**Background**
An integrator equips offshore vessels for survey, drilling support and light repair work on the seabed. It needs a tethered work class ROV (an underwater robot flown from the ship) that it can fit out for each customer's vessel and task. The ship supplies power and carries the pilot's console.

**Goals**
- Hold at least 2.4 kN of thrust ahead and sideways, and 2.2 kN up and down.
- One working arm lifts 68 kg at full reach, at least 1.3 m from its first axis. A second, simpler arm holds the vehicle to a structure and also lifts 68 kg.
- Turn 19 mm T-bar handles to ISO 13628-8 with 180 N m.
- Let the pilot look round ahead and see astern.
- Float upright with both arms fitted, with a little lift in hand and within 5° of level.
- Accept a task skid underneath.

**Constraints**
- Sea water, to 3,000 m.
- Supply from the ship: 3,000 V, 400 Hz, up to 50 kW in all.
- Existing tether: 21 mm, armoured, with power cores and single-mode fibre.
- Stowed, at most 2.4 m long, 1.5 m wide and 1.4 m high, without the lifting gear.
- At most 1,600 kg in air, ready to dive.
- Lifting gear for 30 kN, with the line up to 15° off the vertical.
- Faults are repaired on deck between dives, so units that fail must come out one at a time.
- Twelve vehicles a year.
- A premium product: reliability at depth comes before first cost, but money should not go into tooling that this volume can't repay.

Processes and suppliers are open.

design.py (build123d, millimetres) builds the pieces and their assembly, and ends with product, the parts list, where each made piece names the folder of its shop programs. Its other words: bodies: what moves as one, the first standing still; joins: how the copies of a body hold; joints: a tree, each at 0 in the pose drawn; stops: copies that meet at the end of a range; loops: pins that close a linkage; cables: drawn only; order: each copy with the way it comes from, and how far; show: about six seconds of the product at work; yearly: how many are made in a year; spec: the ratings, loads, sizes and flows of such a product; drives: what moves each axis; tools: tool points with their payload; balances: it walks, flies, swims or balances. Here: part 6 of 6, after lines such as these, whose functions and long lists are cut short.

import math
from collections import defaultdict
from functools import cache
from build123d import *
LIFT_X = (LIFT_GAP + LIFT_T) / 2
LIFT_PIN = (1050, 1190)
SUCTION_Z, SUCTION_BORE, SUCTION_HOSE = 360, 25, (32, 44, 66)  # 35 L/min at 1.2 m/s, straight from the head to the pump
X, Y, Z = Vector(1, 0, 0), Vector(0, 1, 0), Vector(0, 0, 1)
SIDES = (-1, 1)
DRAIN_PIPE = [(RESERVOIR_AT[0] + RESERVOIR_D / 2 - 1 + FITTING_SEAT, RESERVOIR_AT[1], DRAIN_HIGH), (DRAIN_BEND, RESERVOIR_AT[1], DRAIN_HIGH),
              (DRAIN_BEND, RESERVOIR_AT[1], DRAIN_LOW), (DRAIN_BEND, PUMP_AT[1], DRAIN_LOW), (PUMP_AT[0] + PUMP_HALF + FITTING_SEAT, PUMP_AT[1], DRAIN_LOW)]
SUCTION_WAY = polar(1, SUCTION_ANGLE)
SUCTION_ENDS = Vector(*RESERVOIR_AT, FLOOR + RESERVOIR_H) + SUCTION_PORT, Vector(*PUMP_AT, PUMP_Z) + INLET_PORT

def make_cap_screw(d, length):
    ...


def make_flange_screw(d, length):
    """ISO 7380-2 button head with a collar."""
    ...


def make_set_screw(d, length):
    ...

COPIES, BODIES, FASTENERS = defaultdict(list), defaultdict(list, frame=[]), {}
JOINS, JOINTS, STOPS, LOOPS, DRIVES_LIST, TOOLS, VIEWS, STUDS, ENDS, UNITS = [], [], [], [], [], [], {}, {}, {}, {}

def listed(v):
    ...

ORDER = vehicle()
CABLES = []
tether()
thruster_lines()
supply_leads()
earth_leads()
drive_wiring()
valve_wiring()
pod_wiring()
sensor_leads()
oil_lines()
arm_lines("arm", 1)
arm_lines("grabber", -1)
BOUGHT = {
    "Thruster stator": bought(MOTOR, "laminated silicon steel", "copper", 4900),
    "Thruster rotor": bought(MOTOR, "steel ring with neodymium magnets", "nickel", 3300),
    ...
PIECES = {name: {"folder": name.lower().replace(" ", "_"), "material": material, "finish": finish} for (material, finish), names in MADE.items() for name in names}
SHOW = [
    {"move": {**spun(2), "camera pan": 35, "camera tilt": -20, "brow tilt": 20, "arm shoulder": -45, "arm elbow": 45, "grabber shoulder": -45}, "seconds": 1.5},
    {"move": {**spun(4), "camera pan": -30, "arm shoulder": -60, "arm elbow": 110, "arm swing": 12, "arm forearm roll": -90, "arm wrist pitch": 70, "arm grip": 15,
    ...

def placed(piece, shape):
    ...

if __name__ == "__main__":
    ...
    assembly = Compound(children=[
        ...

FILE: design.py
        *placed("Set screw M5x10, thread lock", make_set_screw(5, 10)),  # Set screw M5x10, thread lock
        *placed("Cap screw M8x55", make_cap_screw(8, 55)),  # Cap screw M8x55
        *placed("Cap screw M8x80", make_cap_screw(8, 80)),  # Cap screw M8x80
        *placed("Cap screw M6x50", make_cap_screw(6, 50)),  # Cap screw M6x50
        *placed("Keeper screw, thread lock", make_cap_screw(5, 12)),  # Keeper screw, thread lock
        *placed("Cap screw M12x110", make_cap_screw(12, 110)),  # Cap screw M12x110
        *placed("Cap screw M10x30", make_cap_screw(10, 30)),  # Cap screw M10x30
        *placed("Cap screw M12x160", make_cap_screw(12, 160)),  # Cap screw M12x160
        *placed("Cap screw M8x60", make_cap_screw(8, 60)),  # Cap screw M8x60
        *placed("Flange screw M10x30", make_flange_screw(10, 30)),  # Flange screw M10x30
        *placed("Cap screw M5x20", make_cap_screw(5, 20)),  # Cap screw M5x20
        *placed("Cap screw M8x110", make_cap_screw(8, 110)),  # Cap screw M8x110
        *placed("Propeller screw, thread lock", make_cap_screw(8, 35)),  # Propeller screw, thread lock
        *placed("Flange screw M10x60", make_flange_screw(10, 60)),  # Flange screw M10x60
        *placed("Cap screw M6x45", make_cap_screw(6, 45)),  # Cap screw M6x45
        *placed("Cap screw M6x16", make_cap_screw(6, 16)),  # Cap screw M6x16
        *placed("Cap screw M5x16", make_cap_screw(5, 16)),  # Cap screw M5x16
        *placed("Cap screw M8x16", make_cap_screw(8, 16)),  # Cap screw M8x16
        *placed("Cap screw M8x20", make_cap_screw(8, 20)),  # Cap screw M8x20
        *placed("Flange screw M10x70", make_flange_screw(10, 70)),  # Flange screw M10x70
        *placed("Cap screw M4x20", make_cap_screw(4, 20)),  # Cap screw M4x20
        *placed("Cap screw M8x40", make_cap_screw(8, 40)),  # Cap screw M8x40
        *placed("Flange screw M6x20", make_flange_screw(6, 20)),  # Flange screw M6x20
        *placed("Flange screw M8x30", make_flange_screw(8, 30)),  # Flange screw M8x30
        *placed("Flange screw M8x40", make_flange_screw(8, 40)),  # Flange screw M8x40
        *placed("Cap screw M10x55", make_cap_screw(10, 55)),  # Cap screw M10x55
        *placed("Cap screw M12x60", make_cap_screw(12, 60)),  # Cap screw M12x60
    ])

product = {
    "name": "Work class ROV (tethered underwater robot)",
    "yearly": 12,
    "pieces": {**PIECES, **BOUGHT},
    "bodies": {**BODIES, "frame": []},
    "joins": JOINS,
    "joints": JOINTS,
    "stops": STOPS,
    "loops": LOOPS,
    "drives": DRIVES_LIST,
    "tools": TOOLS,
    "balances": True,
    # Rails: two circuits of 3000 V 400 Hz come down the tether, each on three cores of its own and behind a contactor of its own at the surface. One goes through the 10 A fuses
    #   to the transformer (7 A). The other goes through the 6 A fuses to the pump motor (4 A); it has an overload relay set to 4 A, and the pilot stops it alone.
    #   440 V 46 A from the transformer to the seven thruster drives (fused, 15 A each, motors 9 A) and, through the 6 A feed fuses, to the pod's supply;
    #   24 V 40 A from that supply; on each node board 3.3 V 0.5 A for its logic, and a second, fused 3.3 V 0.2 A for the sensors, whose inputs are clamped.
    # Earth faults: the surface watches the two 3000 V circuits. The 440 V rail is unearthed, and the pod's insulation monitor measures it, with the drives and thruster leads,
    #   against the earth core; it reports by an RS-232 port of the multiplexer, and under 50 kilohms, or without its report, the console opens the transformer's contactor.
    # Water: a leak probe in the pod and in each valve pack goes to the LEAK input of its board; the probes of tank and termination box go to the two spare inputs of the pod's board.
    # Commands come down the fibre to the multiplexer, and by RS-232 to the pod's node board, which puts them on the CAN bus of the drives and the valve packs' boards.
    #   The bus runs at 125 kbit/s and ends in 120 ohms at each valve pack. Depth and heading sensors have 24 V and an RS-232 port of the multiplexer each.
    # Each thruster, with its Hall sensors: its drive in the power box, by one lead. The five level sensors go to the inputs of the pod's node board.
    # Lamps (2.1 A), camera rotators (2 A), cameras and sonar: fused 24 V from the pod's supply, by the stern, bow and head looms; the pod's node board dims the lamps
    #   and runs the rotators by their signal inputs, and the multiplexer takes video and sonar.
    # Oil, in three circuits that don't meet, each 0.2 to 0.5 bar over the sea; no connector passes oil. Two compensators (1.5 litres) serve the 19 litres in termination box,
    #   tank, power box and pump motor, which shrink by 0.75 litres in the cold deep; one serves the valve packs; one the seven thrusters, each by a hose and with a bleed valve.
    # Hydraulics: reservoir, suction hose, pump, filter, both valve packs, return hose, reservoir. The pump's case drains to the reservoir by its own pipe.
    # Each arm function: a valve with two coils (0.6 A) on its pack's node board, two hoses, and an encoder lead to that board. Check valves hold it in place of a brake.
    # The emergency stop is on the surface console and opens both contactors; without telemetry the boards zero the thrust and centre the valves.
    "cables": CABLES,
    "order": ORDER,
    "show": SHOW,
    # Housings and foam are both for 3000 m. With its oil, both arms and the four trim weights it weighs 1398 kg and displaces 1424 kg of sea water:
    # it floats within 2 degrees of level, with 26 kg of lift in hand. A tool skid brings its own foam.
    "spec": {"grams": 1210000, "size": [1300, 2100, None], "depth_m": 3000, "volts": 3000, "watts": 50000, "use": "outdoor, wet",
             "loads": [*[{"on": f"Lift plate-{k + 1}", "newtons": 15000, "way": [0, 0, 1], "at": [s * LIFT_X, *LIFT_PIN]} for k, s in enumerate(SIDES)],
                       {"on": "Lift plate-1", "newtons": 24000, "way": listed(Z.rotate(Axis.Y, 10)), "at": [-LIFT_X, *LIFT_PIN]},  # its share when the lift leads 15 degrees to starboard
                       {"in": "Transformer tank-1", "bar": 1}],
             "flows": [{"of": "oil", "bar": 1, "in": listed(SUCTION_ENDS[0] - SUCTION_WAY * 8), "out": listed(SUCTION_ENDS[1] + SUCTION_WAY * 8), "bore": SUCTION_BORE - 1},
                       {"of": "oil", "bar": 1, "in": listed(Vector(DRAIN_PIPE[-1]) - X * 20), "out": listed(Vector(DRAIN_PIPE[0]) - X * 20), "bore": 6}]},
}
